**Kick-off memo: crop-spraying drone**

Farm contractors want a spraying drone that two people can carry from a pickup to a field too wet or steep for a tractor. Our customer sells it through farm-machinery dealers, who also repair it, so a dealer with hand tools must be able to change a broken rotor drive. We plan 20,000 a year at a middle price. Cost matters, but lost spraying days matter more.

**Work**
- Carry 20 L or 20 kg of spray.
- Run from a 52.2 V battery, at 6,000 W in hover, for 0.11 hours with a full load.
- Spray up to 10 L/min in fine drops, with left and right controlled separately.
- Follow the ground and see obstacles all round.

**Size and handling**
- Ready to fly, it must stand on a 3.0 m wide farm track, with its nose along the track or across it.
- Packed, it must go into a space 1.8 m by 0.75 m. Packing takes no tools and unplugs nothing.
- It must not be able to take off half unpacked without the pilot being warned.
- Without spray but with its battery, it weighs at most 40 kg.
- One person swaps the battery by hand, without tools. The battery weighs at most 8 kg.
- The spray tank comes out without tools for washing.

**Environment**
It works outdoors in rain, dust and its own spray, among fertilisers and pesticides, and is hosed down daily. It lands hard on rough ground and gets knocked in the truck.

**Our plant**
We are a moulding and casting shop with final assembly. Our tools take pieces up to 700 mm long. We have no people for laying up composites by hand.

**Design reasoning**

## From the field to the loads

**1. Load cases.** I budget 33 kg empty with battery, so take-off mass is 53 kg. That is 53 × 9.81 / 4 = 130 N per rotor in hover. For a hard landing I take three times the weight, or 390 N per foot.

**2. Four large rotors.** Six rotors in a ring within 3.0 m each way could be about 1.0 m across, giving at most 4.9 m² of disc. Four could reach nearly 1.5 m, but the longer arms and blades would then pack to about 1.9 m. I choose four of 1,270 mm, with 5.1 m² of disc. Ideal hover power is about 850 W each, 3.4 kW in all, which leaves 2.6 kW for losses within 6 kW. The price is that no rotor is spare.

## Packing without unplugging

**3. Arms fold alongside the body.** Folding them down fails: they are 658 mm long and the front hinges stand 495 mm above the floor. Instead the front arms swing back and the rear arms forward, each by 134 degrees. The front hinge pins are skewed 9 degrees, so each front motor passes under the rear arm. The blades fold too.

**4. A lever latch.** A threaded collar takes many turns and can be left half tight. A lever that rolls 1.1 mm past centre shuts in one move, and the load then holds it shut. Lift bends the joint with 130 N × 0.658 m = 86 N m. Over the joint's 27 mm radius that is 3.2 kN, shared about equally by hinge pin and latch. Full thrust can briefly come near twice that, so the latch needs a load test. An eccentric roller pin takes up play, and a sprung trigger must be pressed before the lever opens. A magnet in the lever works a Hall switch only past centre, so an unlocked arm is reported.

**5. Bought carbon tubes.** A one-piece arm with its motor guard would be about 730 mm long, over our tool limit. A roll-wrapped 40 × 36 mm tube needs no lay-up here. At the socket's mouth it carries 130 N × 592 mm / 2,160 mm³ = 36 MPa.

**6. Leads inside, hose outside.** Each arm's leads cross the hinge in a sliding conduit. Behind it the leads to the motor end lie in loose turns with 100 mm of slack, of which folding takes 86 mm. Spray hoses stay outside the tubes, in clips.

## A body round a heavy tank

**7. Two cast ends and two extruded beams.** A one-piece casting round the tank would need more than twice the tool face of one end. The beams, 24 × 64 mm and 278 mm apart, carry tank and battery, and the main leads run inside them.

**8. Tank ahead, battery behind.** Twenty kilograms sit about 55 mm ahead of the middle, and a 6.6 kg battery about 150 mm behind it, so the two nearly balance. If the full craft balances at the middle, emptying the tank moves that point by 20 × 55 / 33 = 33 mm, about 5% of the distance to the rotor axes. The tank rests on four load cells, which weigh the spray. Its catches stand 1.5 mm clear, so that they take no weight.

**9. Bent-tube skids.** Each 22 × 1.5 mm skid touches the ground at two feet. At 390 N per foot the bend carries 390 × 66 / 464 = 55 MPa. The whole load on one foot would give 222 MPa, close to the 240 MPa at which 6061-T6 yields, so a one-footed landing must be tested. Feet alone don't hold the craft while it is packed. With both front arms folded, both rear arms open and battery and tank out, its weight lies an estimated 7.6 kg × (416 + 621) mm / 26 kg = 303 mm behind the middle, 50 mm behind the rear feet, and it would fall on whoever is packing it. So each skid has a tail: two 3 mm plates that run back just clear of the ground, under the folded front atomizers, to 450 mm behind the middle. Three M5 screws hold them, on sleeves that keep the preload off the tube. A hard landing on a tail's tip puts 390 × 222 / 576 = 150 MPa into the plates, which yield at about 190 MPa.

## Fine drops, side by side

**10. Spinning discs under the motors.** Nozzles on a boom tie drop size to pressure, and the boom must also fold. A 76 mm disc under each motor sets drop size by its speed. At 2.5 L/min and 14,000 rpm it needs 0.042 kg/s × 1,466 rad/s × (0.038 m)² = 0.09 N m, against 0.1 N m rated. That leaves out the air its vanes pump, so the torque must be measured; if it is too high, the disc needs a larger motor or a lower speed. The stalks hang on rubber sleeves that give way to a knock.

**11. Two pumps.** One 12 L/min pump would deliver the total, but a pump and meter channel for each side separates left from right. Magnets drive the impellers through a closed cup, so there is no shaft seal to wear. The coupling holds 0.25 N m against the motor's 0.2 N m peak.

## Drives, power and sight

**12. Direct-drive motors.** At an estimated 1,700 rpm in hover, 1,500 W at 85% efficiency gives about 7.2 N m. The motor is rated 8 N m, with 14 N m at peak. At the 35.4 kg now estimated, hover takes about 7.5 N m, so the windings' heat needs a test. Two 6002 bearings carry the shaft. Four M5 screws hold the motor through aluminium sleeves, which keep most of the preload off the nylon mount.

**13. Battery.** It holds 52.2 V × 15.5 Ah = 809 Wh; 6 kW for 0.11 h uses 660 Wh. Bus bars of 48 mm² carry the 240 A of full thrust.

**14. Sensors.** A scanning radar on the nose sees all round, and a fixed one under the rear crossbar sees the ground. Stereo cameras look forward and down. The compass sits in the lower radar, far from the main leads. The 60 g camera, even 10 mm off its tilt axis, needs 0.006 N m against 0.03 N m.

## Making it

- **Die casting, A380:** frame ends, hinges, latch levers, motor bases and bells, controller cases. Walls are drafted; only working faces, bores and threads are machined.
- **Injection moulding:** PA6-GF30 for mounts, stalks and blades; PC-ABS for covers and battery case; polypropylene for most wet parts. Blades are filled from the root so that the fibres run along them.
- **Blow moulding, HDPE:** the tank, for its closed shape and resistance to chemicals.
- **Extrusion and tube:** 6063 beams and crossbar; 6061 skids, bent in one plane.
- **Forging:** rotor hubs in 6061.
- **Stamping:** brackets, skid tails, clamp plates and bus bars.
- **Bought:** motors, bearings, carbon tubes, cells, radars, valves, pumps' motors, load cells and flow meter.

## Putting it together

1. Bolt the frame ends to the beams. Add hinge bases, load cells, skids with their tails, crossbar and lower radar.
2. Build each arm on the bench with controller, atomizer and motor, then pin it on and fit its latch.
3. Fit the tail and nose, stack the boards, connect the arms and close the covers.
4. Lower in the tank with its pumps. Connect one plug and four hose unions, then turn two catches.
5. Stack the rotor heads on the bench and fit them. The battery goes in last.

For washing, step 4 runs backwards by hand. A dealer unplugs and unscrews a motor. The controller's leads are soldered, so a dead controller means soldering or a new arm.

## Check against the brief

- **20 L, 20 kg:** met; the tank holds about 25 L brimful.
- **52.2 V:** met.
- **6,000 W and 0.11 h:** to be tested. The parts add up to an estimated 35.4 kg, over my 33 kg budget, which raises hover load to 136 N per rotor and eats into the energy margin. Ideal power is then 3.6 kW, so with motors at 85% the rotors need a figure of merit of about 0.7. If they fall short, weight must come off or the blades must improve.
- **10 L/min in fine drops:** to be tested, with drop size measured at full flow. The pumps can give more, but the discs then have to turn slower.
- **Separate sides:** met.
- **Terrain and obstacles:** to be tested.
- **3.0 m open:** met along or across the track, about 2.7 m over the turning rotors. Standing askew it needs up to 3.2 m.
- **1.8 × 0.75 m packed:** met, about 1.6 × 0.67 m. The front blades trail some 530 mm behind the folded body.
- **No tools, nothing unplugged:** met.
- **Warning when half unpacked:** met for the arms, by the four latch switches; missed for folded blades and open battery or tank catches, which nothing senses. Each of these catches needs a switch that warns the pilot while it is open. Where the switches and their leads go has to be worked out: beside the insert in a battery guide's 16 mm post, a 4 mm switch would leave walls of less than 1 mm. A slow run-up must be tested to see whether motor current or shaking gives away a folded blade. The model below has neither the switches nor a blade warning yet, nor the controller plugs called for further down; all of them hold up its release.
- **40 kg:** met at the estimated 35.4 kg.
- **Carried by two:** not shown. It is about 18 kg each, but the model has no carrying handles; where to grip the packed craft has to be worked out.
- **Battery, 8 kg, by hand:** met, about 6.6 kg and two hand-turned catches.
- **Tank out without tools:** met.
- **Rotor drive changed with hand tools:** met for motor, blades and complete arm; missed for the controller alone. Its soldered leads need sealed plugs, and whether these fit in the motor tray has to be worked out.
- **Rain, chemicals, hosing:** to be tested.
- **Hard landings and knocks:** to be tested.
- **Our plant:** met; the longest moulded piece is the 610 mm blade, and the carbon tubes are bought.
- **Middle price:** not costed; parts and tools have to be priced at 20,000 a year before release.

**Weak spots still open.** The arms must be folded one side after the other, front arm first. With both front arms folded, both rear arms open and battery and tank out, only the skid tails keep the craft from tipping backwards, and only up to a slope of about 15 degrees. On ground that falls more than 10 degrees toward the tail, the manual therefore has it packed nose downhill. A manual doesn't remove the hazard, so longer tails have to be looked into. Front and rear rotor discs pass with only about 35 mm between them in plan, though at different heights; how far arms and blades flex there has to be measured. The tank has no baffles, so sloshing needs flight tests. There is no wired stop: a radio command stops the motors. The battery's power button lies between the rotors, so a safe way to stop them when the radio fails must be settled before release.

design.py (build123d, millimetres) builds the pieces and their assembly, and ends with product, the parts list, where each made piece names the folder of its shop programs. Its other words: bodies: what moves as one, the first standing still; joins: how the copies of a body hold; joints: a tree, each at 0 in the pose drawn; stops: copies that meet at the end of a range; springs: their two ends; cables: drawn only; order: each copy with the way it comes from, and how far; show: about six seconds of the product at work; yearly: how many are made in a year; spec: the ratings, loads, sizes and flows of such a product; drives: what moves each axis; tools: tool points with their payload; balances: it walks, flies, swims or balances. Part 1 of 5:

FILE: design.py
"""Four-rotor crop sprayer of the 20 litre class, with folding arms, four atomizers and two radars. The nose points to -y."""
import math
from functools import cache

from build123d import *


WALL, DRAFT, PIN_DRAFT, THREAD_DRAFT = 3, 1.5, 1, 0.55
M3_CLEAR, M4_CLEAR, M5_CLEAR, M6_CLEAR = 3.4, 4.5, 5.5, 6.6
PILOT, PILOT_BOSS = 2.3, 6.6  # for 2.9 mm thread-forming screws
GASKET, SQUEEZE = 1, 0.2  # flat rubber seals as fitted, and how much thicker they are made
FOAM_T, FOAM_GAP, FOAM_W = 3, 2, 4

# Airframe. Pairs are (front, rear).
BODY_Z, BODY_PITCH = 540, 12
HINGE_X, HINGE_Y, HINGE_Z = 212, 224, (495, 586)
ARM_SWEEP, ARM_L, DIHEDRAL, CANT = 41.5, 658, (2, 0.5), (4, 2)
SKEW, FOLD = (9, -3), 134  # the skew takes each front motor under the rear arm
CORNERS = [(1, 0), (-1, 0), (-1, 1), (1, 1)]  # side and end of arms 1 to 4
ROTOR_ANGLES = [-5, 59.5, 23, -59]
TUBE_D, TUBE_WALL, TUBE_PAST = 40, 2, 12
KEY_X, KEY_D, TUBE_WINDOW, TUBE_NIP = -40, 16, (-155, 36, 22), 0.08

# Frame ends: x across, y up, z outward from the middle of the body
FRAME_W, FRAME_H, FRAME_RIM, FRAME_BAY, FRAME_WEB, PAD_WALL = 428, 100, 165, 202, 230, 7
BAY_W, FRAME_RIBS = 272, [-84, -24, 24, 84]
GUSSET_Y, GUSSET_L, GUSSET_T, GUSSET_SLOPE = 23, 50, 4, 25
HARNESS_X, HARNESS_SLOT = 113, (42, 30)
STACK = [(x, y) for x in (-45, 45) for y in (-12, 38)]  # board posts
HUB_POSTS = [(side * x, y) for side in (1, -1) for x, y in ((72, 4), (100, 38))]  # behind the plugs of the two hub boards
NOSE_POSTS = [(-122, 38), (122, 38)]
COVER_POSTS = NOSE_POSTS, NOSE_POSTS + [(0, -30)]
BEAM_X, BEAM_W, BEAM_H, BEAM_WALL, BEAM_PORT, BEAM_TAP_X, BEAM_SEAT = 139, 24, 64, 4, (7, 25), 16, 6

# Landing gear
SKID_D, SKID_WALL, SKID_X, SKID_LEAN, SKID_R = 22, 1.5, 235, 7, 66
FEET_Y, LEG_L, LEG_RAKE, ARCH_H, ARCH_SLOPE = (-210, 253), (356, 452), 12, 45, 18
SKID_TAIL, SKID_TAIL_T, SKID_SLEEVE = (450, -8, 24), 3, (8, 5.3)  # the tail's rear end, underside and width
LEG_CLAMP_AT, LEG_BOLTS, LEG_CLAMP_TOP, LEG_CLAMP_L = 31, [(0, -20), (0, 20)], 16, 56
HORN_W, HORN_WALL, HORN_PAST, HORN_FLARE, LEG_LINER = 44, 4.5, 32, 20, (18.9, 14, 110)
BAR_D, BAR_WALL, BAR_UP, BAR_L = 16, 1.5, 140, 390
TEE_BOLTS, TEE_T, CLAMP_GAP = [(-19, 0), (19, 16), (19, -16)], 4.5, 0.4
BAR_CLAMPS, BAR_BOLT, BAR_EAR = (-66, 78), 16, 6
BRACKET_T, GIMBAL_T = 4, 3  # both are bent to a radius of one thickness
BRACKET_X, BRACKET_W, BRACKET_DROP, LOW_RADAR_DROP = (-78, 96), 66, 92, 66

# Arm hinge: x along the arm from the joint face, z along the pin
BASE_L, BASE_FLANGE, HINGE_D, HINGE_BORE, TRUMPET_R = 40, 5, 54, 32, 3
BASE_BOLTS = [(y, z) for y in (-16, 16) for z in (-32, 32)]
PIN_Y, PIN_D, KNUCKLE_R, KNUCKLE_Z, LUG_IN, LUG_OUT = 37, 8, 11, 14, 15.1, 22.4
LUG_CUTTER, LUG_CUT_X, LUG_CUT_Y = 8, -12, 29.5
PIN_L, BUSH_D, BUSH_L = 45, 10, 10
SOCKET_L, SOCKET_SEAT, SOCKET_BORE, TUBE_SCREW_X, TUBE_SCREW_Z, SPOT_D, KNUCKLE_CUT_Y = 66, 6, 40.15, 46, 25.5, 12, 25.5
LATCH_PIVOT, LATCH_PIN, LATCH_REACH, ROLLER_D, ROLLER_L, ROLLER_PIN = (-13, -35), 6, 40, 12, 16, 7
STRIKE_D, STRIKE_L, PAST_CENTRE, TOOTH_TIP, TOOTH_FACE, TOOTH_W, GLUE_GAP = 8, 14, 1.1, -43.5, 19, 10, 0.03
ECCENTRIC, JOURNAL_D, CHEEK_Z, ROLLER_TAIL, DRIVER_SLOT, RUNNING = 0.4, 8, (8.7, 12.1), 19.5, 1.5, 0.05
LEVER_HEEL, LEVER_BACK, LEVER_W, LATCH_OPEN = -45.5, -47, 25, 45
TRIGGER_AT, TRIGGER_PIN, TRIGGER_W, TRIGGER_PRESS, TRIGGER_WINDOW, KEEPER_TIP = (67, -38.5), (3, 24), 15.6, 15, (47, 63), (71, -25.4)  # safety catch
COIL_X, COIL_D, COIL_WIRE, COIL_TURNS, COIL_L, COIL_FREE = 79, 4, 0.45, 10, 11, 14  # its spring
SPRING_WIRE, SPRING_R, SPRING_TURNS, SPRING_PITCH, SPRING_LEG, SPRING_SPLAY, SPRING_FREE = 1.2, 4.2, 7, 1.5, 14.5, 11.5, 35
SENSOR_X, SENSOR_Y, SENSOR_D, SENSOR_L, SENSOR_HOLE, MAGNET_Y, MAGNET_T = 38, -28.8, 4, 8, 4.1, -31, 2
CLIP_AT, CLIP_REACH, CLIP_RISE, CLIP_W, CLIP_BOLTS, CLIP_FOOT, LINER, JAW_T = (120, 165), 104, 44, 14, [(4, -13), (4, 13)], 4, 3, 5
HOSE_D, HOSE_CLIPS, HOSE_POCKET = 10, (142, 270, 400), (34.5, 8.5)

# Motor and its mount: z up from the arm's axis, x outward along the arm
GUARD_D, DECK_D, DECK_Z, TRAY_Z, TRAY_END, TRAY_W = 146, 120, 34, -30, -192, 62
TRAY_RIM = [(-200, -12), (-102, -12), (-78, -CLAMP_GAP), (80, -CLAMP_GAP)]
MOUNT_BOLTS, MOUNT_SEAT, MOUNT_SLEEVE, SLEEVE_EDGE = [(x, y) for x in (-25, 25) for y in (-28, 28)], -7, (8, 5.6), 0.1
MOUNT_DRAW = 0.2  # the screws draw mount and tray so much further onto the tube before they seat on the sleeves
MOUNT_SLEEVE_L = DECK_Z - MOUNT_SEAT - MOUNT_DRAW
PHASE_Y, PHASE_PLUG, PHASE_PLUG_Z, PHASE_PITCH = 45, (25, 9.4, 4), (10, 24), 7.5
FOOT_D, STATOR_D, STATOR_BORE, STATOR_Z, STATOR_H, SLOTS, POLES = 112, 100, 66, 49, 28, 36, 42
BEARING_D, BEARING_W, SHAFT_D, BEARING_Z = 32, 9, 15, (43, 69)  # bearing 6002 with C3 clearance
LIP_Z, LIP_D, TOWER_TOP, BASE_PLATE = BEARING_Z[1] + BEARING_W, 27, 80, DECK_Z + 3.5
TIGHT_SEAT, SLIDING_SEAT, SEAT_STEP, SHAFT_SEAT = BEARING_D - 0.025, BEARING_D + 0.01, BEARING_Z[1] - 2, SHAFT_D + 0.01  # N7 above, H6 below, shaft m5
CIRCLIP_Z, GROOVE_D, GROOVE_W = 40.2, 33.7, 1.3  # DIN 472 groove
RING_D, RING_BORE, RING_Z, FAN_D, FAN_Z, BELL_TOP, VANES, FAN_COVER_T = 110, 105, 45, 126, 86, 95, 20, 1.5
NOSE_D, HEAD_D, HEAD_H, SHAFT_END, PRESS, STOCK = 20, 19, 5, 43.3, 0.03, 0.5
HUB_BOLTS = [(x, y) for x in (-14, 14) for y in (-14, 14)]
HUB_Z, HUB_PAD, HUB_H, HUB_FLANK, PLATE_T, WASHER_T, PIVOT_SPRING_H = BELL_TOP + FAN_COVER_T, 12, 24, 23.5, 4, 1.2, 0.8
ROTOR_D, PIVOT_X, ROOT_R, ROOT_HEEL, ROOT_END, BLADE_FOLD = 1270, 42, 18, -17, 26, 91
PIVOT_SEAT, PIVOT_L, LEAD_IN = 4, 20, 0.4  # the pivot's shoulder stands so deep in the hub
ROOT_T = HUB_H - HUB_PAD - 2 * WASHER_T - PIVOT_SPRING_H
# radius, chord, leading edge ahead of the pivot line, thickness, pitch angle, rise, share of aerofoil against the root's oval
BLADE_ROWS = [(62, 33, 16.5, 7.6, 0, 0, 0), (85, 34, 17, 7.2, 3, 0, 0.1), (115, 43, 19.5, 6.2, 11, 0.5, 0.5), (155, 63, 26, 6, 17, 1.5, 0.9), (205, 79, 31, 5.9, 18, 3.5, 1),
              (265, 82, 32, 5.6, 16, 7, 1), (335, 74, 29, 5, 13, 11, 1), (410, 62, 24, 4.4, 11, 16, 1), (485, 50, 19, 3.7, 9.5, 22, 1), (560, 39, 14, 3, 8, 28, 1), (ROTOR_D / 2, 27, 8, 2.3, 7, 35, 1)]

# Speed controller and arm lamp
ESC_X, ESC_L, ESC_W, ESC_H, ESC_FLOOR, FIN_H, FINS = -110, 120, 58, 21, 2.5, 5, 7
ESC_SCREWS = [(x, y) for x in (-53.5, 53.5) for y in (-22.5, 22.5)]
ESC_BOARD, ESC_BOARD_SCREWS, ESC_BOARD_Z, BOARD_T, BOARD_R = (96, 48), [(-43, -19), (44, -12.7), (-0.5, 20.4)], -15, 1.6, 3
HEAT_PAD, HEAT_PAD_AT, HEAT_PAD_T = (32, 34, 2), [(23.5, -3)], 1  # under the transistors, clear of all solder joints
ESC_GLANDS, GLAND_H, GLAND_GRIP = [((22, 30, 4), (-37, 0)), ((34, 10, 3), (23, 21))], 5, 0.85
TRAY_DRAINS = [(-178, -25.3), (-178, 25.3)]  # at the channel's low end
LENS_X, LENS, LENS_SCREWS = -181, (19, 46, 17), [(0, -14), (0, 14)]

# Atomizer: z from the foot of the stalk
STALK_Z, STALK_TOP_D, STALK_FOOT_D, CAP_D, CAP_SCREW_R = -280, 33, 47, 62, 27
BOOT_D, BOOT_L, STUB_D, STUB_L, STUB_BORE, BAND_W, STRETCH = 30, 44, 20, 16, 14, 9, 0.8  # a rubber sleeve lets the stalk give way to a knock
FEED_X, FEED_Z, FEED_D, FEED_PLUG_L, DRIP_X, SPIGOT_D, SPIGOT_H = 38, -4.5, 5, 4, 12, 7, 14
DISC_D, DISC_Z, DISC_VANES, VANE_H, DISC_HUB = 76, -29, 24, 7.5, 14
SMALL_SHAFT, SMALL_FLAT, FACE_SCREWS = 5, 2, [(0, -12.5), (0, 12.5)]
VALVE_Z, VALVE_D, VALVE_H, VALVE_CLIP_Z = 58, 26, 62, 84
HOSE_EXIT_X, HOSE_TURN_X, HOSE_DROP = 34, 48, [(23, -66), (FEED_X, -138)]  # the hose lies against the stalk's neck, and bows out to the valve

# Tank and pumps, in the body's coordinates
TANK_Y, TANK_FRONT, TANK_BACK, TANK_WALL = -40, -180, 66, 2.5
TANK_FOOT, TANK_KNEE, TANK_SHOULDER, TANK_TOP, TANK_WAIST, TANK_W = -205, -160, 44, 186, 270, 368
FILLER, FILLER_TILT, FILLER_D, THREAD_L = (117, 226), 12, 110, 16
CAP_LEAD, RIB_H, SCREEN_RIM = 6, 1.8, 2
OUTLET_D, OUTLET_THREAD, OUTLET_HOLE, OUTLET_Z, OUTLET_FLANGE = 56, 36, 22, -221, 3
CELL_SPAN, CELL_H, CELL_D, CELL_BODY, CELL_PAD, TANK_DRAFT = 70, 12, 16, 7, 24, 0.6  # load cells
KEEL_X, KEEL_Z, KEEL_END, KEEL_R = 168, 38, 61, 14  # the tank's seat between the cells' pads
LEDGE_DEPTH, LEDGE_GAP, CATCH_T = 10, 1.5, 5.4
PUMP_Z, PUMP_X, PORT_D, SUMP_FOOT, PLUG_D = -250, 32, 20, -276, 30
PUMP_BOLTS, PUMP_FACE, PUMP_OUTLET, CUP_END, PUMP_MOTOR_Z = [(x, y) for x in (-22, 22) for y in (-22, 22)], 26, (17, 43), 54, 72
METER_Y, METER_W, METER_D, METER_OUTLETS, TAIL_D, UNION_X, UNION_L = 68, 124, 40, (10, 30), 10, 71, 11
PUMP_HOSE_D, PUMP_HOSE_Y, STAY_T, STAY_HOLE = 14, (31, METER_Y - 1), 2, 13

# Battery
PACK_Y, PACK_W, PACK_D, PACK_SEAT, PACK_DEEP = 136, 256, 118, 68, 284
LID_W, LID_Y, LID_H, PLUG_Y, PLUG_NECK, PLUG_FLOAT = 282, (-63, 92), 24, 79, (64, 10, 2), 0.5
LID_SCREWS = [(side * x, y) for side in (1, -1) for x, y in ((132.5, -46), (132.5, 36), (132.5, 76), (58, 82))]
HANDLE_D, HANDLE_SPAN, HANDLE_H, HANDLE_R = 10, 130, 36, 20
GUIDE_BOLTS, GUIDE_X, GUIDE_SKIRT, GUIDE_PLAY = [(0, -19), (0, 19)], BEAM_X + BEAM_TAP_X, 60, 0.3
GUIDE_H = PACK_SEAT - BEAM_H / 2
CATCH_Z = GUIDE_H + WALL + LID_H + 0.6
SOCKET_Y, SOCKET_FLANGE, SOCKET_POST_D, SOCKET_HOLE, POST_WAY = 58.5, (108, 18, 4), 10, 11, 13
SOCKET_POSTS, SOCKET_SCREWS = ([(-x, SOCKET_Y), (x, SOCKET_Y)] for x in (20, 46))
SOCKET_SEAT_Z, SOCKET_TAP = FRAME_WEB - GASKET - 5, 13

# Nose and tail, in the coordinates of their frame ends
NOSE_W, NOSE_H, NOSE_Y, NOSE_RIM, NOSE_FACE, SHELL_R, SHELL_DRAFT = 300, 154, 34, 340, 378, 24, 2
PANEL_W, PANEL_Z, VENTS = 158, 385, 9
SILL_AT, SILL, SILL_Z, TAIL_PANEL = (112, -25), (54, 15, 5), (349, 364), (-19, 70, 4)
BEZEL_AT, BEZEL_T, LAMP_X, EYE_X, LAMP_D, EYE_D = (112, 79), 6, 13, -15, 20, 14
TAIL_W, TAIL_H, TAIL_RIM, TAIL_FACE = 294, 174, 256, 308
POST_L, COVER_POST_L = 20, (100, 50)
RADAR_Z, RADAR_D, RADAR_BASE_H, DOME_H, RADAR_THREAD, RADAR_SPIGOT = 272, 106, 33, 113, 100, 10
RADAR_BOLTS, ARRAY_BOLTS, ARRAY_Z, GLAND_Y = [(-24, 0), (24, 0)], [(0, -26), (0, 26)], 16, 10
ARRAY_T, ARRAY_STEP, COMPASS_W, COMPASS_T, COMPASS_LEAD_D = 22, 34, 20, 6, 2.5  # far from the main leads, the compass lies on the back of the lower radar's array, squared by its step
COMPASS_Y, COMPASS_Z = (ARRAY_T + COMPASS_T) / 2, ARRAY_Z + ARRAY_STEP
CHIN_Z, CHIN, CHIN_R, CHIN_BOLTS, CHIN_EYES, LINK_ANTENNAS = 270, (246, 72, 31), 16, [(-82, 0), (82, 0)], [(-50, 0), (50, 0)], [(-104, 14), (104, 14)]
GIMBAL_Z, GIMBAL_X, GIMBAL_DROP, GIMBAL_W, GIMBAL_BOLTS, GIMBAL_SCREWS = 328, 38, 28, 24, [(54, 0), (68, 0)], (-8, 8)
RTK_AT, RTK_H, STUD_L, RADIO_SCREWS = (168, 190), 86, 12, [(-30, 80), (30, 80)]
VISION_AT, VISION_SCREWS, VISION_H = (-100, 80), [(-122, 80), (-78, 80)], 12
TANK_SOCKET, TANK_SOCKET_D, TANK_LEAD_Z = (100, 80), 20, -21
BOARD_Y, SMALL_BOARD, WIDE_BOARD = 13, (110, 66), (216, 92)
WIDE_Y, POST_HOLE, LEAD_HOLE, PHASE_HOLE, MAIN_HOLE = 22, 4.3, 4.2, 3.4, 7.5
TERMINAL_H, BUS_W, BUS_T, LUG_T, LUG_L, LOCK_WASHER_T = 10, 16, 3, 2.5, 16, 1.6  # bolted M6 joints of the main supply
ARM_PLUG, ARM_PLUG_Z, STACK_LINK = (10.5, 22, 3), (15, 29), (33, 5, 8.5)
# Terminals, in their boards' coordinates. The hub's are the same on the distribution and the power board, and mirrored for the other arm
HUB_PORTS = {"arm": (84, 13.5), "minus": (84, 8), "plus": (84, 19), "atomizer": (86, 31), "signal": (86, 41), "valve": (86, 51), "latch": (86, 61),
             "main": (100, -7), "link": (100, 54), "cells": (100, 24), "spray": (-18, 38), "flight": (0, 60), "tank": (42, 60), "radar": (0, -16), "battery": (0, SOCKET_Y)}
# Diameter, height in their flat row through the tub's floor, and place in the conduit
ARM_LEADS = {"minus": (5, -9, (-2.6, -2.4)), "plus": (5, -3.7, (2.6, -2.4)), "atomizer": (4, 1, (-3.4, 2.2)), "signal": (3.5, 5, (3.4, 2)), "valve": (3, 8.5, (0, 4.2)), "latch": (2, 11.3, (0, 1.2))}
ROW_X = 127
ESC_PORTS = {"minus": (-41, -7.5), "plus": (-41, 7.5), "signal": (-32.5, 0), "lamp": (-32.5, -11.5), "phases": [(x, 20) for x in (11.5, 23, 34.5)]}
PHASE_D, LAMP_LEAD, RADAR_LEAD_D, LEG_LEAD_OFF, TIES_UP = 4, 1.6, 4.5, 13.4, (215, 335)
BEAM_LEADS, NOSE_LEADS = {"main": (9, (115, -7)), "link": (6, (113, 4))}, {"RTK": (116, 12), "cells": (120, 12)}
FLIGHT_PORTS = {"spotlight": (46, 26), "radar": (46, 14), "vision": (-46, 14), "radio": (-46, 2), "gimbal": (30, -13), "RTK": (33, 41), "hub": (0, 40)}


# ---------------------------------------------------------------- places
def sin(angle):
    return math.sin(math.radians(angle))


def cos(angle):
    return math.cos(math.radians(angle))


def tan(angle):
    return math.tan(math.radians(angle))


def ring(radius, count, start=0):
    return [(radius * cos(start + k * 360 / count), radius * sin(start + k * 360 / count)) for k in range(count)]


def point(place, *xyz):
    return (place * Pos(*xyz)).position


def way(place, *xyz):
    return point(place, *xyz) - place.position


FLIP = Rot(180, 0, 0)
SIDES = (1, -1)
BODY = Pos(0, 0, BODY_Z) * Rot(BODY_PITCH, 0, 0)
ENDS = FRONT, REAR = [BODY * Rot(0, 0, turn) * Plane.XZ.location for turn in (0, 180)]
HANDS = [side * (2 * end - 1) for side, end in CORNERS]  # +1: the rotor turns anticlockwise from above
ARMS = [Pos(side * HINGE_X, (2 * end - 1) * HINGE_Y, HINGE_Z[end]) * Rot(0, 0, 90 - 90 * side + hand * ARM_SWEEP) * Rot(0, -DIHEDRAL[end], 0) for (side, end), hand in zip(CORNERS, HANDS)]
HINGES = [arm * Rot(hand * SKEW[end] + 90 + 90 * hand, 0, 0) for arm, hand, (_, end) in zip(ARMS, HANDS, CORNERS)]
MOTORS = [arm * Pos(ARM_L, 0, 0) * Rot(hand * CANT[end], 0, 0) for arm, hand, (_, end) in zip(ARMS, HANDS, CORNERS)]
PADS = [hinge * Plane.YZ.offset(-BASE_L).location for hinge in HINGES]
ROTORS = [motor * Rot(0, 0, angle) for motor, angle in zip(MOTORS, ROTOR_ANGLES)]
PIVOTS = [rotor * Rot(0, 0, turn) * Pos(PIVOT_X, 0, HUB_Z + HUB_PAD) for rotor in ROTORS for turn in (0, 180)]
ESCS = [motor * Pos(ESC_X, 0, TRAY_Z - GASKET) for motor in MOTORS]
STALKS = [motor * Pos(0, 0, STALK_Z) for motor in MOTORS]
SKIDS = [Plane((side * SKID_X, 0, SKID_D / 2), (0, 1, 0), (cos(SKID_LEAN), 0, side * sin(SKID_LEAN))).location for side in SIDES]


def on_leg(end, up):
    """In a skid's coordinates, so far up a leg from its bend: y along the leg, z away from the frame."""
    out = 2 * end - 1
    normal, along = Vector(out * cos(LEG_RAKE), sin(LEG_RAKE)), Vector(-out * sin(LEG_RAKE), cos(LEG_RAKE))
    return Plane(Vector(FEET_Y[end], SKID_R) + normal * SKID_R + along * up, along.cross(normal), normal).location


LEG_SEATS = [on_leg(end, LEG_L[end] - LEG_CLAMP_AT) for end in (0, 1)]
LEGS = [skid * seat for skid in SKIDS for seat in LEG_SEATS]
LINER_MIDDLE = LEG_CLAMP_AT - LEG_LINER[2] / 2
LINER_HOLES = [(x, y - LINER_MIDDLE) for x, y in LEG_BOLTS]
BAR_ENDS = [skid * on_leg(1, BAR_UP) for skid in SKIDS]
TEES = [Plane(at.position, (-side, 0, 0), Vector(-side, 0, 0).cross(way(at, 0, 1, 0))).location for at, side in zip(BAR_ENDS, SIDES)]
TEE_LEAN = math.degrees(math.asin(sin(SKID_LEAN) * cos(LEG_RAKE)))
BAR = Pos(0, BAR_ENDS[0].position.Y, BAR_ENDS[0].position.Z)


def on_shell(half, rim, draft, up, x, z, y=0):
    """On the drafted roof (up = 1) or floor (-1) of a frame end or shell: z is the way up."""
    return Pos(x, y + up * (half - (z - rim) * tan(draft)), z) * Rot(up * draft - 90, 0, 0)


NOSE_ROOF = on_shell(NOSE_H / 2, NOSE_RIM, -SHELL_DRAFT, 1, 0, RADAR_Z, NOSE_Y)
CHIN_SEAT = on_shell(NOSE_H / 2, NOSE_RIM, -SHELL_DRAFT, -1, 0, CHIN_Z, NOSE_Y)
GIMBAL_SEAT = on_shell(NOSE_H / 2, NOSE_RIM, -SHELL_DRAFT, -1, 0, GIMBAL_Z, NOSE_Y)
RTK_SEATS = [on_shell(FRAME_H / 2, FRAME_RIM, DRAFT, 1, side * RTK_AT[0], RTK_AT[1]) for side in SIDES]
RADARS = [FRONT * NOSE_ROOF * Pos(0, 0, GASKET), BAR * Plane((BRACKET_X[1], 0, -LOW_RADAR_DROP), (0, -1, 0), (-1, 0, 0)).location]
GIMBAL = FRONT * GIMBAL_SEAT * Plane((GIMBAL_X, 0, -GIMBAL_DROP), (0, -1, 0), (-1, 0, 0)).location
CAMERA = GIMBAL * Rot(0, 0, BODY_PITCH + SHELL_DRAFT)
BEZELS = [Pos(side * BEZEL_AT[0], BEZEL_AT[1], NOSE_FACE) * Rot(0, 0, 90 - 90 * side) for side in SIDES]
TIERS = [FRAME_WEB + WALL + POST_L + k * (POST_L + BOARD_T) for k in range(3)]
BUS_Z = TIERS[0] + BOARD_T + TERMINAL_H
TANK = BODY * Pos(0, TANK_Y, -CELL_SPAN * tan(TANK_DRAFT))
MOUTH = Pos(FILLER[0], 0, FILLER[1]) * Rot(0, FILLER_TILT, 0)
PUMPS = [TANK * Pos(side * PUMP_X, 0, PUMP_Z) * Rot(0, side * 90, 0) for side in SIDES]
METER = TANK * Pos(0, METER_Y, PUMP_Z)
LEVEL = TANK * Pos(0, -PUMP_X - GASKET, PUMP_Z) * Rot(90, 0, 0)
CELLS = [BODY * Pos(side * GUIDE_X, TANK_Y + y, BEAM_H / 2) for side in SIDES for y in (-CELL_SPAN, CELL_SPAN)]
TANK_CATCHES = [BODY * Pos(side * GUIDE_X, TANK_Y, -BEAM_H / 2) * Rot(0, 0, 90 - 90 * side) * FLIP for side in SIDES]
PACK = BODY * Pos(0, PACK_Y, PACK_SEAT)
GUIDES = [BODY * Pos(side * GUIDE_X, PACK_Y, BEAM_H / 2) * Rot(0, 0, 90 - 90 * side) for side in SIDES]
BEAMS = [BODY * Pos(side * BEAM_X, 0, 0) * Plane.XZ.location for side in SIDES]


def clip_place(arm):
    """On the side beam, square to the folded arm, where that stands CLIP_REACH off the beam."""
    side, end = CORNERS[arm]
    folded = HINGES[arm] * Pos(0, PIN_Y, 0) * Rot(0, 0, FOLD) * Pos(0, -PIN_Y, 0)
    tube, along = point(folded, CLIP_AT[end], 0, 0), way(folded, 1, 0, 0)
    return Plane((side * (BEAM_X + BEAM_W), tube.Y, tube.Z), (side, 0, 0), (0, side * along.Y, side * along.Z)).location * Pos(0, -CLIP_RISE, 0)


CLIPS = [clip_place(arm) for arm in range(4)]

# ---------------------------------------------------------------- features
CUT, KEEP = Mode.SUBTRACT, Mode.INTERSECT
MIDDLE = ((0, 0),)


def outline(*corners):
    """A sketch through corners (x, y) or (x, y, radius)."""
    with BuildSketch() as sketch:
        anticlockwise = sum(a[0] * b[1] - b[0] * a[1] for a, b in zip(corners, corners[1:] + corners[:1])) > 0
        Polygon(*[corner[:2] for corner in (corners if anticlockwise else corners[::-1])], align=None)
        for x, y, radius in (corner for corner in corners if len(corner) == 3):
            fillet(sketch.vertices().sort_by_distance((x, y, 0))[0], radius)
    return sketch.sketch


def oblong(w, h, r, at=(0, 0), turn=0):
    with BuildSketch() as sketch, Locations(at):
        RectangleRounded(w, h, r, rotation=turn) if r else Rectangle(w, h, rotation=turn)
    return sketch.sketch


def prism(sketch, height, draft):
    solid = extrude(sketch.face(), abs(height), dir=(0, 0, 1), taper=draft, mode=Mode.PRIVATE).solid()
    return solid if height > 0 else solid.mirror(Plane.XY)


def pad(sketch, z0, z1, draft=0, on=Plane.XY, mode=Mode.ADD):
    """Extrudes a sketch from z0 to z1; with draft it narrows toward z1."""
    add(on.offset(z0) * prism(sketch, z1 - z0, draft), mode=mode)


def block(w, h, r, z0, z1, draft=0, at=MIDDLE, on=Plane.XY, mode=Mode.ADD, radial=False):
    """Blocks w x h with corners r at z0, narrowing toward z1. Radial ones lie along the line from the middle."""
    less = abs(z1 - z0) * tan(draft)
    if r and draft:
        tip = Pos(0, 0, z1 - z0) * oblong(w - 2 * less, h - 2 * less, max(r - less, 0.2))
        solid = Solid.make_loft([oblong(w, h, r).wire(), tip.wire()], ruled=True)
    else:
        solid = prism(oblong(w, h, r), z1 - z0, draft)
    add([on.location * Pos(x, y, z0) * Rot(0, 0, math.degrees(math.atan2(y, x)) * radial) * solid for x, y in at], mode=mode)


def post(d, z0, z1, draft=0, at=MIDDLE, on=Plane.XY, mode=Mode.ADD):
    """Round posts of diameter d at z0, narrowing toward z1."""
    height, standing = abs(z1 - z0), (Align.CENTER, Align.CENTER, Align.MIN)
    with Locations([on.location * Pos(x, y, z0) * Rot(180 * (z1 < z0), 0, 0) for x, y in at]):
        if draft:
            Cone(d / 2, d / 2 - height * tan(draft), height, align=standing, mode=mode)
        else:
            Cylinder(d / 2, height, align=standing, mode=mode)


def bore(d, z0, z1, draft=0, at=MIDDLE, on=Plane.XY):
    post(d, z0, z1, draft, at, on, CUT)


def spun(*corners, on=Plane.XY, mode=Mode.ADD):
    """Revolves an outline of (radius, height) about the plane's normal."""
    revolve(Plane(on.origin, on.x_dir, -on.y_dir) * outline(*corners).face(), Axis(on.origin, on.z_dir), mode=mode)


def lofted(*rows, mode=Mode.ADD):
    """A faceted body through rounded sections (z, width, lower edge, upper edge, corner radius)."""
    loft([Plane.XY.offset(z) * oblong(w, y1 - y0, r, (0, (y0 + y1) / 2)).face() for z, w, y0, y1, r in rows], ruled=True, mode=mode)


def hexagon(across, z0, z1, mode=Mode.ADD):
    pad(outline(*ring(across / 2 / cos(30), 6)), z0, z1, mode=mode)


def both(corners):
    """A half outline and its mirror image across x = 0."""
    return [*corners, *[(-x, *rest) for x, *rest in reversed(corners)]]


def sunk_boss(d, face, seat, end, at, clear):
    """Screw bosses from an outer face to their end, cored down to the head's seat."""
    mouth = d + 2 * abs(face - seat) * tan(PIN_DRAFT)
    post(mouth + 4.6, face + math.copysign(1, seat - face), end, PIN_DRAFT, at)
    bore(mouth, face, seat, PIN_DRAFT, at)
    bore(clear, end, seat, -PIN_DRAFT, at)


def screw_boss(root, top, depth, at):
    """Bosses for thread-forming screws that enter at their top."""
    post(PILOT_BOSS, top, root, -PIN_DRAFT, at)
    bore(PILOT + 0.1, top, top + math.copysign(depth, root - top), 0.5, at)


# ---------------------------------------------------------------- centre frame and landing gear
def frame_seats(end):
    """The planes on which two hinge bases and two legs seat, in a frame end's coordinates."""
    into = ENDS[end].inverse()
    return [Plane(into * at) for at in PADS[2 * end:2 * end + 2]], [Plane(into * at).offset(-SKID_D / 2) for at in LEGS[end::2]]


def cored(section, top, planes):
    """A drafted body from the frame's rim, cut off by seat planes."""
    with BuildPart() as body:
        pad(section, FRAME_RIM, top, DRAFT)
        for plane in planes:
            split(bisect_by=plane, keep=Keep.BOTTOM)
    return body.part


def horn_section(leg, inset):
    """The horn that carries a leg; it widens toward the side beam, which takes the leg's moment."""
    x, foot, top = leg.origin.X, leg.origin.Y - HORN_PAST, max(WALL, inset) - FRAME_H / 2
    out = math.copysign(1, x)
    with BuildSketch() as section:
        add(outline((x + out * HORN_W / 2, foot, 7), (x + out * HORN_W / 2, top, 7), (x - out * (HORN_W / 2 + HORN_FLARE), top, 7), (x - out * HORN_W / 2, foot, 7)))
        if inset:
            offset(amount=-inset)
    return section.sketch


BAY = [(BAY_W / 2, FRAME_RIM), (BAY_W / 2 - 5, FRAME_BAY)]
BEAM_BOLTS = [(side * (BEAM_X + BEAM_PORT[0]), up * BEAM_PORT[1]) for side in SIDES for up in SIDES]


def gussets(seat):
    """Two ribs tie a side beam's bosses to the wall behind the hinge, and carry the arm's moment into the beam."""
    out, x = math.copysign(1, seat.origin.X), BEAM_BOLTS[0][0]
    with BuildPart() as ribs:
        block(GUSSET_L, GUSSET_T, 0, FRAME_RIM, FRAME_WEB - WALL, -DRAFT, [(out * (x + WALL + GUSSET_L / 2), up * GUSSET_Y) for up in SIDES])
        split(bisect_by=seat.offset(-WALL), keep=Keep.BOTTOM)
        split(bisect_by=Plane((out * x, 0, FRAME_RIM), z_dir=(-out * sin(GUSSET_SLOPE), 0, cos(GUSSET_SLOPE))))
    return ribs.part


@cache
def frame_casting(end):
    pads, legs = frame_seats(end)
    floor = FRAME_WEB - WALL
    with BuildPart() as frame:
        add(cored(oblong(FRAME_W, FRAME_H, 8), FRAME_WEB, pads))
        for leg in legs:  # horns for the legs
            add(cored(horn_section(leg, 0), FRAME_WEB, [leg]))
            add(cored(horn_section(leg, HORN_WALL), FRAME_WEB, [leg.offset(-PAD_WALL)]), mode=CUT)
        x, y, sole = FRAME_W / 2 - WALL, FRAME_H / 2 - WALL, PAD_WALL - 1 - FRAME_H / 2  # the sole is thicker over the horns
        add(cored(outline(*both([(HARNESS_X, -y, 30), (BEAM_X - 6, sole, 30), (x, sole, 5), (x, y, 5)])), floor, [seat.offset(-PAD_WALL) for seat in pads]), mode=CUT)
        pad(outline(*both(BAY)), -FRAME_H, FRAME_H, on=Plane.XZ, mode=CUT)  # bay for tank and battery
        for x in FRAME_RIBS:
            pad(outline((x - 1.7, floor), (x + 1.7, floor), (x + 1, FRAME_BAY + 2), (x - 1, FRAME_BAY + 2)), WALL - FRAME_H / 2, FRAME_H / 2 - WALL, on=Plane.XZ)
        add([gussets(seat) for seat in pads])
        sunk_boss(11.2, FRAME_WEB, FRAME_RIM + BEAM_SEAT, FRAME_RIM, BEAM_BOLTS, M6_CLEAR)
        post(9.5, floor, floor - 6, 3, STACK + HUB_POSTS + COVER_POSTS[end])
        block(*HARNESS_SLOT, 6, FRAME_WEB, floor, 3, [(side * HARNESS_X, 0) for side in SIDES], mode=CUT)
        for x, y in SOCKET_SCREWS * end:  # towers for the battery socket
            post(11, FRAME_BAY, SOCKET_SEAT_Z, DRAFT, [(x, y)])
            block(7, 9, 0, FRAME_BAY, SOCKET_SEAT_Z, DRAFT, [(x, FRAME_H / 2 + 1)])
        block(28, 30, 6, FRAME_RIM + 8, FRAME_WEB - 4, DRAFT, [(seat.origin.X * 0.99, seat.origin.Y) for seat in pads], mode=CUT)  # arm harness
    return frame.part


def frame_end(end):
    pads, legs = frame_seats(end)
    with BuildPart() as frame:
        add(frame_casting(end))
        for seats, bolts in ((pads, BASE_BOLTS), (legs, LEG_BOLTS)):
            for seat in seats:
                bore(5, 0, -PAD_WALL - 2, at=bolts, on=seat)
        bore(4, FRAME_WEB, FRAME_WEB - 10, at=STACK + HUB_POSTS + COVER_POSTS[end])
        for at in SOCKET_SCREWS * end:
            bore(4, SOCKET_SEAT_Z, SOCKET_SEAT_Z - SOCKET_TAP, at=[at])
            bore(3.3, SOCKET_SEAT_Z, FRAME_BAY, at=[at])
        for seat in RTK_SEATS * end:
            bore(M6_CLEAR, 1, -WALL - 1, on=Plane(seat))
    return frame.part


def make_front_frame():
    return frame_end(0)


def make_rear_frame():
    return frame_end(1)


BEAM_PORTS = [(BEAM_PORT[0], up * BEAM_PORT[1]) for up in SIDES]
BEAM_TAP_DEPTH = 21


def beam_section():
    with BuildSketch() as section:
        add(oblong(BEAM_W, BEAM_H, 2.5, (BEAM_W / 2, 0)))
        upper = [(BEAM_W - BEAM_WALL, BEAM_H / 2 - BEAM_WALL, 1), (11.5, BEAM_H / 2 - BEAM_WALL, 1), (11.5, 20, 3), (2, 20, 1)]
        add(outline(*upper, *[(x, -y, r) for x, y, r in reversed(upper)]), mode=CUT)  # cable way
        with Locations(BEAM_PORTS):
            Circle(2.5, mode=CUT)
    return section.sketch


def beam_holes():
    """Planes of the M4 holes in the left beam: load cells, tank catch, battery guide and arm clips."""
    places = CELLS[:2] + TANK_CATCHES[:1] + [GUIDES[0] * Pos(x, y, 0) for x, y in GUIDE_BOLTS] + [CLIPS[arm] * Pos(0, *bolt) * Rot(0, 90, 0) for arm in (0, 3) for bolt in CLIP_BOLTS]
    return [Plane(BEAMS[0].inverse() * at) for at in places]


@cache
def make_left_beam():
    with BuildPart() as beam:
        extrude(beam_section(), FRAME_RIM, both=True)
        for side in SIDES:
            bore(6, side * FRAME_RIM, side * (FRAME_RIM - BEAM_TAP_DEPTH), at=BEAM_PORTS)
        for hole in beam_holes():
            bore(4, 0, -4.5, on=hole)
    return beam.part


def make_right_beam():
    with BuildPart() as beam:
        mirror(make_left_beam(), Plane.YZ)
    return beam.part


def skid_runs():
    """From the top of the front leg: each straight and the bend that follows it."""
    ramp = (ARCH_H - 2 * SKID_R * (1 - cos(ARCH_SLOPE))) / sin(ARCH_SLOPE)
    crown = FEET_Y[1] - FEET_Y[0] - 2 * (ramp * cos(ARCH_SLOPE) + 2 * SKID_R * sin(ARCH_SLOPE))
    foot = 90 + LEG_RAKE + ARCH_SLOPE
    return [(LEG_L[0], foot), (ramp, -ARCH_SLOPE), (crown, -ARCH_SLOPE), (ramp, foot), (LEG_L[1], 0)]


def on_ramp(up, off=0):
    """In a skid's coordinates, so far up the arch from the rear foot's bend, and so far above the tube's middle."""
    r = SKID_R - off
    return FEET_Y[1] - r * sin(ARCH_SLOPE) - up * cos(ARCH_SLOPE), SKID_R - r * cos(ARCH_SLOPE) + up * sin(ARCH_SLOPE)


SKID_BOLTS = [on_ramp(15), on_ramp(75), (SKID_TAIL[0] - 14, SKID_TAIL[1] + SKID_TAIL[2] / 2)]  # the last one joins the tail's two plates behind the skid


def make_skid():
    top = on_leg(0, LEG_L[0])
    with BuildPart() as skid:
        with BuildLine() as path:
            at, heading = top.position, way(top, 0, -1, 0)
            for length, angle in skid_runs():
                at = Line(at, at + heading * length) @ 1
                if angle:
                    bend = JernArc(at, heading, SKID_R, angle)
                    at, heading = bend @ 1, bend % 1
        with BuildSketch(Plane(top.position, (0, 0, 1), way(top, 0, -1, 0))):
            Circle(SKID_D / 2)
            Circle(SKID_D / 2 - SKID_WALL, mode=CUT)
        sweep(path=path.wire())
        for seat in LEG_SEATS:
            bore(M5_CLEAR, SKID_D, -SKID_D, at=LEG_BOLTS, on=Plane(seat))
        bore(SKID_SLEEVE[0] + 0.1, SKID_D, -SKID_D, at=SKID_BOLTS[:2])
    return skid.part


def make_skid_tail():
    """One of two plates beside a skid's arch. They run back just clear of the ground, and keep the half-packed craft from tipping."""
    end, low, w = SKID_TAIL
    with BuildPart() as tail:
        pad(outline((end, low, 10), (end, low + w, 10), on_ramp(4, w / 2), (*on_ramp(87, w / 2), 8), (*on_ramp(87, -w / 2), 8), on_ramp(0, -w / 2)), 0, SKID_TAIL_T)
        bore(M5_CLEAR, 0, SKID_TAIL_T, at=SKID_BOLTS)
    return tail.part


def make_skid_sleeve():
    """Across the tube, or between the ends of the plates, it bears the screw's preload."""
    return sleeve(*SKID_SLEEVE, -SKID_D / 2, SKID_D / 2)


def make_leg_liner():
    """Bonded into the top of a leg: it bears the clamp, and makes up for the screw holes."""
    outside, inside, length = LEG_LINER
    with BuildPart() as liner:
        add(sleeve(outside, inside, -length / 2, length / 2))
        bore(M5_CLEAR, -outside, outside, at=LINER_HOLES, on=Plane.XZ)
    return liner.part


def saddle(d, depth, length, on, mode=CUT):
    """Cuts a round-bottomed groove along the plane's normal; it opens toward the plane's -y."""
    flare = 3
    with BuildSketch() as groove:
        Circle(d / 2)
        add(outline(*both([(d / 2 * cos(flare), d / 2 * sin(flare)), (d / 2 / cos(flare) + depth * tan(flare), -depth)])))
    pad(groove.sketch, -length / 2, length / 2, on=on, mode=mode)


def make_leg_clamp():
    foot = 0.5 - SKID_D / 2
    with BuildPart() as clamp:
        pad(outline(*both([(15.2, foot), (14.2, 6, 6), (6, LEG_CLAMP_TOP, 3)])), -30, 30, on=Plane.XZ)
        block(40, LEG_CLAMP_L, 0, foot, LEG_CLAMP_TOP, DRAFT, mode=KEEP)
        saddle(SKID_D, SKID_D, 60, Plane.XZ)
        bore(M5_CLEAR, SKID_D / 2 - 1, LEG_CLAMP_TOP, -2.5, LEG_BOLTS)
    return clamp.part


def make_crossbar():
    with BuildPart() as bar:
        post(BAR_D, -BAR_L / 2, BAR_L / 2, on=Plane.YZ)
        bore(BAR_D - 2 * BAR_WALL, -BAR_L / 2, BAR_L / 2, on=Plane.YZ)
    return bar.part


TEE_LEG, TEE_BAR = (Plane((0, 0, 0), (0, 0, -1), along) for along in ((sin(TEE_LEAN), cos(TEE_LEAN), 0), (1, 0, 0)))


def tee_seats(mode=CUT):
    post(SKID_D, -60, 60, on=TEE_LEG, mode=mode)
    post(BAR_D, TEES[0].position.X - BAR_L / 2 - 0.1, 70, on=TEE_BAR, mode=mode)


@cache
def make_tee_half():
    edge = outline((-25, -7, 4), (-18, -23, 2), (24, -23, 5), (36, -12, 2), (36, 12, 2), (24, 23, 5), (-13, 23, 2), (-25, 7, 4))
    with BuildPart() as half:
        block(90, 60, 0, 0, TEE_T)
        post(SKID_D + 2 * WALL, -30, 30, on=TEE_LEG)
        post(BAR_D + 2 * WALL, 0, 40, on=TEE_BAR)
        pad(edge, CLAMP_GAP, SKID_D, DRAFT, mode=KEEP)
        tee_seats()
        bore(M4_CLEAR, 0, SKID_D, -PIN_DRAFT, TEE_BOLTS)
        bore(8.6, TEE_T, SKID_D, -PIN_DRAFT, TEE_BOLTS[1:2])
    return half.part


def make_tee_cap():
    with BuildPart() as cap:
        mirror(make_tee_half(), Plane.XZ)
    return cap.part


def make_bar_clamp():
    foot = CLAMP_GAP - BAR_D / 2
    with BuildPart() as clamp:
        pad(outline(*both([(24, foot), (24, BAR_EAR - BAR_D / 2), (11.4, BAR_EAR - BAR_D / 2), (11, 11, 10)])), -10, 10, on=Plane.YZ)
        block(14, 44, 3, foot, BAR_D, DRAFT, mode=KEEP)
        saddle(BAR_D, BAR_D, 20, Plane.YZ)
        bore(M4_CLEAR, foot, 0, -PIN_DRAFT, [(0, side * BAR_BOLT) for side in SIDES])
    return clamp.part


BRACKET_HOLES = [(x, side * BAR_BOLT) for x in BAR_CLAMPS for side in SIDES]
GLAND_HOLE = 20


def make_radar_bracket():
    """Its top face lies on z = 0, under the crossbar."""
    x0, x1 = BRACKET_X
    axis = BAR_D / 2 - LOW_RADAR_DROP
    with BuildPart() as bracket:
        pad(outline((x0, 0), (x1 + BRACKET_T, 0, 2 * BRACKET_T), (x1 + BRACKET_T, -BRACKET_DROP), (x1, -BRACKET_DROP), (x1, -BRACKET_T, BRACKET_T), (x0, -BRACKET_T)), -BRACKET_W / 2, BRACKET_W / 2, on=Plane.XZ)
        fillet(bracket.edges().filter_by(Axis.X).group_by(Axis.Z)[0], BRACKET_W / 2 - 5)
        fillet(bracket.edges().filter_by(Axis.Z).group_by(Axis.X)[0], 5)
        bore(M4_CLEAR, 0, -BRACKET_T, at=BRACKET_HOLES)
        bore(M4_CLEAR, x1, x1 + BRACKET_T, at=[(x, axis) for x, _ in RADAR_BOLTS], on=Plane.YZ)
        bore(GLAND_HOLE, x1, x1 + BRACKET_T, at=[(0, axis + GLAND_Y)], on=Plane.YZ)
    return bracket.part


def throat(grow):
    """Half of the arm clip's seat, from the back of the hose's pocket to the top of the tube, grown by so much."""
    r, back, w = TUBE_D / 2 + grow, HOSE_POCKET[0] + grow, HOSE_POCKET[1] + grow
    span = math.degrees(math.acos(w / r))
    return [(-back, w, w - 3), (-r * sin(span), w), (-r * tan(span / 2), r, r - 1)]


def clip_moulding():
    jaw, x, y = TUBE_D / 2 + LINER, CLIP_REACH, CLIP_RISE
    back = x - HOSE_POCKET[0] - LINER - JAW_T
    seat = lambda grow, side: [(x + dx, y + side * dy, *rest) for dx, dy, *rest in throat(grow)]
    edge = outline((2, -7), (22, -7), (x - 14, y - jaw - JAW_T), (x + 9, y - jaw - JAW_T, 2), (x + 9, y - jaw, 1), *seat(LINER, -1)[::-1], *seat(LINER, 1),
                   (x + 9, y + jaw, 1), (x + 9, y + jaw + JAW_T, 2), *seat(LINER + JAW_T, 1)[::-1], (back, y - 15.5, 6), (20, 7), (2, 7))
    pocket = outline((4.5, -3.8), (21.5, -3.8), (x - 9, y - jaw - 3), (x - 9.3, y - jaw - 0.6), (x - 16, y - jaw + 2.5), (x - 22, y - 15), (back + 10.5, y - 15), (back + 3, y - 9.5), (back + 3, y - 17.5), (21, 3.8), (4.5, 3.8))
    with BuildPart() as clip:
        for side in SIDES:
            pad(edge, 0, side * CLIP_W / 2, 0.6)
        loft([Plane.XY.offset(19 * k) * oblong(CLIP_FOOT + 0.2 - 0.4 * abs(k), 30 - 8 * abs(k), 0, (CLIP_FOOT / 2 + 0.1, 3.5 * abs(k) - 2)).face() for k in (-1, 0, 1)], ruled=True)
        for side in SIDES:
            pad(pocket, side * CLIP_W / 2, side * WALL / 2, DRAFT, mode=CUT)
    return clip.part


def make_arm_clip():
    with BuildPart() as clip:
        add(clip_moulding())
        bore(M4_CLEAR, -1, CLIP_FOOT + 1, at=CLIP_BOLTS, on=Plane.YZ)
    return clip.part


def liner_section(less):
    """Its lips stand closer than the tube is wide."""
    r, jaw, tip = TUBE_D / 2 + less, TUBE_D / 2 + LINER - less, 9 - less
    upper = [*throat(less), (2, r), (6, r - 1, 2), (tip, r + 0.5), (tip, jaw), *throat(LINER - less)[::-1]]
    return outline(*upper, *[(x, -y, *rest) for x, y, *rest in reversed(upper)])


def make_clip_liner():
    with BuildPart() as liner:
        loft([Plane.XY.offset(k * (CLIP_W / 2 - 1)) * liner_section(0.07 * abs(k)).face() for k in (-1, 0, 1)], ruled=True)
    return liner.part


# ---------------------------------------------------------------- arm hinge and latch
def lug(profile, z0, z1, root, tip, draft=DRAFT):
    """A plate of that profile between z0 and z1 at x = root, which thins toward x = tip."""
    with BuildPart() as plate:
        pad(profile, z0, z1)
        block(200, abs(z1 - z0), 0, root, tip, draft, [(0, (z0 + z1) / 2)], Plane.YZ, KEEP)
    return plate.part


def eye(x, y, r, *corners):
    with BuildSketch() as sketch:
        add(outline(*corners))
        with Locations((x, y)):
            Circle(r)
    return sketch.sketch


@cache
def hinge_base_casting():
    root, (x, y) = BASE_FLANGE - BASE_L, LATCH_PIVOT
    fork = eye(0, PIN_Y, KNUCKLE_R, (root, 16), (-0.5, 17), (-0.5, PIN_Y), (KNUCKLE_R * sin(2), PIN_Y + KNUCKLE_R * cos(2)), (root, PIN_Y + KNUCKLE_R + 1.3))
    ear = eye(x, y, 7, (root, -18), (x + 6, -18), (x + 6, y), (x + 7 * sin(2), y - 7 * cos(2)), (root, y - 7.9))
    stop = outline((root, 26), (-KNUCKLE_R - 1, 26), (-KNUCKLE_R - 1, PIN_Y + 4), (-KNUCKLE_R, PIN_Y + 7), (-KNUCKLE_R, 48.6), (root, 49.5))  # for the folded arm
    with BuildPart() as base:
        pad(outline((50, -28, 3), (50, 28, 3), (21, 39, 8), (-21, 39, 8), (-43.5, 20, 3), (-43.5, -20, 3), (-21, -39, 8), (21, -39, 8)), -BASE_L, root, 2, Plane.YZ)
        post(HINGE_D, 0, root, -DRAFT, on=Plane.YZ)
        for side in SIDES:
            add(lug(fork, side * (LUG_IN - 1.1), side * (LUG_OUT + 1.1), root, KNUCKLE_R + 1, 1))
            add(lug(ear, side * (LEVER_W / 2 + 0.2), side * (LEVER_W / 2 + 6.5), root, 0))
        pad(outline((-9, 27.5), (-5, 25.9), (0, 25.7), (0, 27.5)), -9, 9, mode=CUT)  # room for the knuckle
        block(25, 4.6, 1.6, -BASE_L, -25, 2.5, [(31.5, side * (LUG_IN + LUG_OUT) / 2) for side in SIDES], Plane.YZ, CUT)
        add(lug(stop, -2.8, 2.8, root, 0))
        bore(M5_CLEAR, root, -BASE_L, -3, BASE_BOLTS, Plane.YZ)
        bore(HINGE_D - 6, -BASE_L, -BASE_FLANGE, 2, on=Plane.YZ)
        bore(HINGE_BORE, 0, -BASE_FLANGE, -3, on=Plane.YZ)
    return base.part


LUG_PASSES = [side * z for side in SIDES for z in (LUG_IN - LUG_CUTTER / 2, LUG_OUT + LUG_CUTTER / 2)]


def make_hinge_base():
    with BuildPart() as base:
        add(hinge_base_casting())
        for z in LUG_PASSES:  # milled cheeks of the fork
            with BuildSketch(Plane.YZ.offset(LUG_CUT_X)), Locations((LUG_CUT_Y + 15, z)):
                SlotCenterToCenter(30, LUG_CUTTER)
            extrude(amount=30, mode=CUT)
            block(40, LUG_CUTTER, 0, 0.2, KNUCKLE_R + 1, at=[(PIN_Y, z)], on=Plane.YZ, mode=CUT)
        bore(PIN_D + RUNNING, -30, 30, at=[(0, PIN_Y)])
        bore(LATCH_PIN - PRESS, -22, 22, at=[LATCH_PIVOT])
    return base.part


ROLLER_AT = (LATCH_PIVOT[0] + LATCH_REACH, LATCH_PIVOT[1])
ROLLER_PIN_AT = (ROLLER_AT[0], ROLLER_AT[1] - ECCENTRIC)
STRIKE_AT = (ROLLER_AT[0] - math.sqrt(((ROLLER_D + STRIKE_D) / 2) ** 2 - PAST_CENTRE ** 2), ROLLER_AT[1] - PAST_CENTRE)  # load pushes the shut roller against its stop


def knuckle_core(side, mode=CUT):
    post(BUSH_D - 1.6, 0, side * 60, -2.2, [(0, PIN_Y)], mode=mode)


@cache
def socket_casting():
    x, y = ROLLER_AT
    back = (-KNUCKLE_R * cos(FOLD), PIN_Y + KNUCKLE_R * sin(FOLD))  # folded, this face lies on the stop of the hinge base
    web = eye(0, PIN_Y, KNUCKLE_R, (0, 19), (back[0] - (back[1] - 19) * tan(FOLD), 19), back, (0, PIN_Y))
    keeper = [(KEEPER_TIP[0], y + 6.4, 0.5), KEEPER_TIP, (SOCKET_L - 1.5, KEEPER_TIP[1] + 0.2, 0.5), (SOCKET_L - 1.5, -22)]  # the trigger hooks behind it
    tooth = [(0, TOOTH_TIP), (2.5, TOOTH_TIP), (x - 4, TOOTH_TIP + 0.5, 1), (x - 4, y + 5.2)]
    with BuildPart() as socket:
        spun((0, 0), (HINGE_D / 2, 0), (HINGE_D / 2 - 0.1, 3.5), (25.2, 6), (23.6, SOCKET_L, 1), (0, SOCKET_L), on=Plane.YZ)
        for tip in (40, -KNUCKLE_R - 1):
            add(lug(web, -KNUCKLE_Z - 1.2, KNUCKLE_Z + 1.2, 0, tip))
        add(lug(outline((0, -22), *tooth, (x + 4, y + 5.5), *keeper), -4.4, 4.4, 0, KEEPER_TIP[0] + 1, PIN_DRAFT))
        add(lug(outline((0, y + 6), *tooth), -TOOTH_W / 2, TOOTH_W / 2, 0, x, PIN_DRAFT))  # round the strike the tooth is wider than its rib
        block(SPOT_D, HINGE_D - 1, 3, 1, TUBE_SCREW_X + 7, PIN_DRAFT, on=Plane.YZ)  # pads for the tube screws
        block(24, 9.4, 2.5, 40, 7, 2, [(PIN_Y - 1.5, side * 7.5) for side in SIDES], Plane.YZ, CUT)
        block(8, 16, 2.5, 40, 7, 2, [(PIN_Y - 8.5, 0)], Plane.YZ, CUT)
        for side in SIDES:
            knuckle_core(side)
        bore(TUBE_D - 0.6, SOCKET_L, SOCKET_SEAT + STOCK, 1.25, on=Plane.YZ)
        r, seat = HINGE_BORE / 2, SOCKET_SEAT + STOCK
        spun((0, -1), (r + 4, -1), (r + 4, 0), (r + 0.1, 0, TRUMPET_R), (r, TRUMPET_R), (r + 0.2, seat), (0, seat), on=Plane.YZ, mode=CUT)  # the harness slides over this mouth
    return socket.part

def make_arm_socket():
    with BuildPart() as socket:
        add(socket_casting())
        bore(SOCKET_BORE, SOCKET_L, SOCKET_SEAT, on=Plane.YZ)
        for side in SIDES:
            block(80, 40, 0, side * KNUCKLE_Z, side * 20, at=[(0, KNUCKLE_CUT_Y + 20)], mode=CUT)
            bore(SPOT_D, side * TUBE_SCREW_Z, side * 30, at=[(TUBE_SCREW_X, 0)])
        bore(STRIKE_D + GLUE_GAP, -ROLLER_L / 2, ROLLER_L / 2, at=[STRIKE_AT])
        block(50, 30, ROLLER_D / 2, -ROLLER_L / 2, ROLLER_L / 2, at=[(TOOTH_FACE + 25, ROLLER_AT[1] + ROLLER_D / 2 - 15)], mode=CUT)  # bares the strike, and stops the roller
        bore(BUSH_D, -20, 20, at=[(0, PIN_Y)])
        bore(5, -30, 30, at=[(TUBE_SCREW_X, 0)])
        bore(SENSOR_HOLE, 0, 30, at=[(SENSOR_X, 0)], on=Plane.XZ)
    return socket.part


LEVER_SPINE = [(-30.7, LEVER_HEEL), (-12, LEVER_HEEL), (-4, LEVER_BACK), (98, LEVER_BACK), (120, LEVER_HEEL - 22)]


@cache
def lever_casting():
    (heel, _), *step, (knee, _), (tip, out) = LEVER_SPINE
    floor, (near, far) = LEVER_BACK + WALL, TRIGGER_WINDOW
    window = [(near - 0.2, floor), (near, LEVER_BACK - 1), (far, LEVER_BACK - 1), (far + 0.2, floor)]
    with BuildPart() as lever:
        pad(outline(*LEVER_SPINE, (tip + 4, out, 0.5), (tip + 3.5, out + 4, 1), (knee + 2, -39.5, 12), (84, -34.5, 20), (ROLLER_AT[0] + 24, -34.5, 20), (ROLLER_AT[0] + 7, -28.5, 6), (-17, -28.5, 6), (heel + 0.07, LEVER_HEEL + WALL)), -20, 20)
        block(LEVER_W + 0.8, 400, 0, out, -20, PIN_DRAFT, on=Plane.ZX, mode=KEEP)
        with BuildPart(mode=CUT):
            pad(outline((-40, LEVER_HEEL + WALL), *[(x, y + WALL) for x, y in step], *window, (knee + 1.2, floor), (tip - 3, out + 7), (tip + 6, -20), (-40, -20)), -20, 20)
            block(ROLLER_L + 2, 400, 0, -20, out, 2, on=Plane.ZX, mode=KEEP)
        post(7, MAGNET_Y, floor, -DRAFT, [(0, SENSOR_X)], Plane.ZX)
        bore(SENSOR_HOLE, MAGNET_Y - MAGNET_T, MAGNET_Y, -DRAFT, [(0, SENSOR_X)], Plane.ZX)
        post(COIL_D + 3.6, floor, floor + 2, 3, [(0, COIL_X)], Plane.ZX)  # cup for the trigger's spring
        bore(COIL_D + 0.3, floor, floor + 2, -3, [(0, COIL_X)], Plane.ZX)
    return lever.part


def make_latch_lever():
    with BuildPart() as lever:
        add(lever_casting())
        bore(LATCH_PIN + 0.1, -20, 20, at=[LATCH_PIVOT])
        bore(5 + RUNNING, -20, 20, at=[ROLLER_PIN_AT])
        bore(JOURNAL_D, -CHEEK_Z[0], 20, at=[ROLLER_PIN_AT])
        bore(10, -CHEEK_Z[1], -20, at=[ROLLER_PIN_AT])  # seat of the nut
        bore(TRIGGER_PIN[0] - PRESS, -20, 20, at=[TRIGGER_AT])
    return lever.part


def make_latch_trigger():
    """About its pin. It hooks the shut lever to the socket; its button lies sunk in the lever's back, where no twig reaches it."""
    floor, coil, (reach, barb) = LEVER_BACK + WALL - TRIGGER_AT[1], COIL_X - TRIGGER_AT[0], (tip + 0.3 - pin for tip, pin in zip(KEEPER_TIP, TRIGGER_AT))
    button = [(-9, -3, 4), (-22.5, -3), (-22.5, floor), (-19.3, floor), (-18.8, -8), (-6, -8), (-4.5, -4.3)]
    heel = (7, (floor + 7 * sin(TRIGGER_PRESS)) / cos(TRIGGER_PRESS))  # stops it when pressed
    seat = [(coil - x, floor + COIL_L + y) for x, y in both([(COIL_D / 2 + 0.2, -1.5), (COIL_D / 2 + 0.2, 0)])]
    hook = [(7.5, 8, 1), (7.5, barb + 3.9, 1), (reach + 0.3, barb + 3.9), (reach - 3, barb + 0.6), (reach - 3, barb), (reach, barb), (reach, 5.5, 1)]
    edge = outline(*button, heel, (7, 4), *seat, (coil + 4, 4), (coil + 4, 8, 1), *hook, (-3.5, 4, 3))
    with BuildPart() as trigger:
        for side in SIDES:
            pad(edge, 0, side * TRIGGER_W / 2, 0.6)
        for side in SIDES:
            bore(TRIGGER_PIN[0] + 0.2, 0, side * TRIGGER_W / 2, -0.5)
    return trigger.part


def make_trigger_spring():
    return sleeve(COIL_D, COIL_D - 2 * COIL_WIRE, 0, COIL_L)


def sleeve(outside, inside, z0, z1, edge=0):
    with BuildPart() as tube:
        post(outside, z0, z1)
        if edge:
            chamfer(tube.edges().filter_by(GeomType.CIRCLE), edge)
        if inside:
            bore(inside, z0, z1)
    return tube.part


def make_latch_roller():
    return sleeve(ROLLER_D, ROLLER_PIN, -ROLLER_L / 2, ROLLER_L / 2, 0.3)


def make_roller_pin():
    """Turned by its slot, the eccentric takes up the joint's play and wear; the nut locks it."""
    with BuildPart() as pin:
        post(JOURNAL_D - RUNNING, *CHEEK_Z)
        post(ROLLER_PIN - RUNNING, -CHEEK_Z[0], CHEEK_Z[0], at=[(0, ECCENTRIC)])
        post(5, -CHEEK_Z[0], -ROLLER_TAIL)
        chamfer(pin.edges().group_by(Axis.Z)[0], 0.5)
        block(DRIVER_SLOT, JOURNAL_D, 0, CHEEK_Z[1], CHEEK_Z[1] - DRIVER_SLOT, mode=CUT)
    return pin.part


SPRING_WRAP = 360 * SPRING_TURNS + 180 - 2 * SPRING_SPLAY
SPRING_H = SPRING_PITCH * SPRING_WRAP / 360
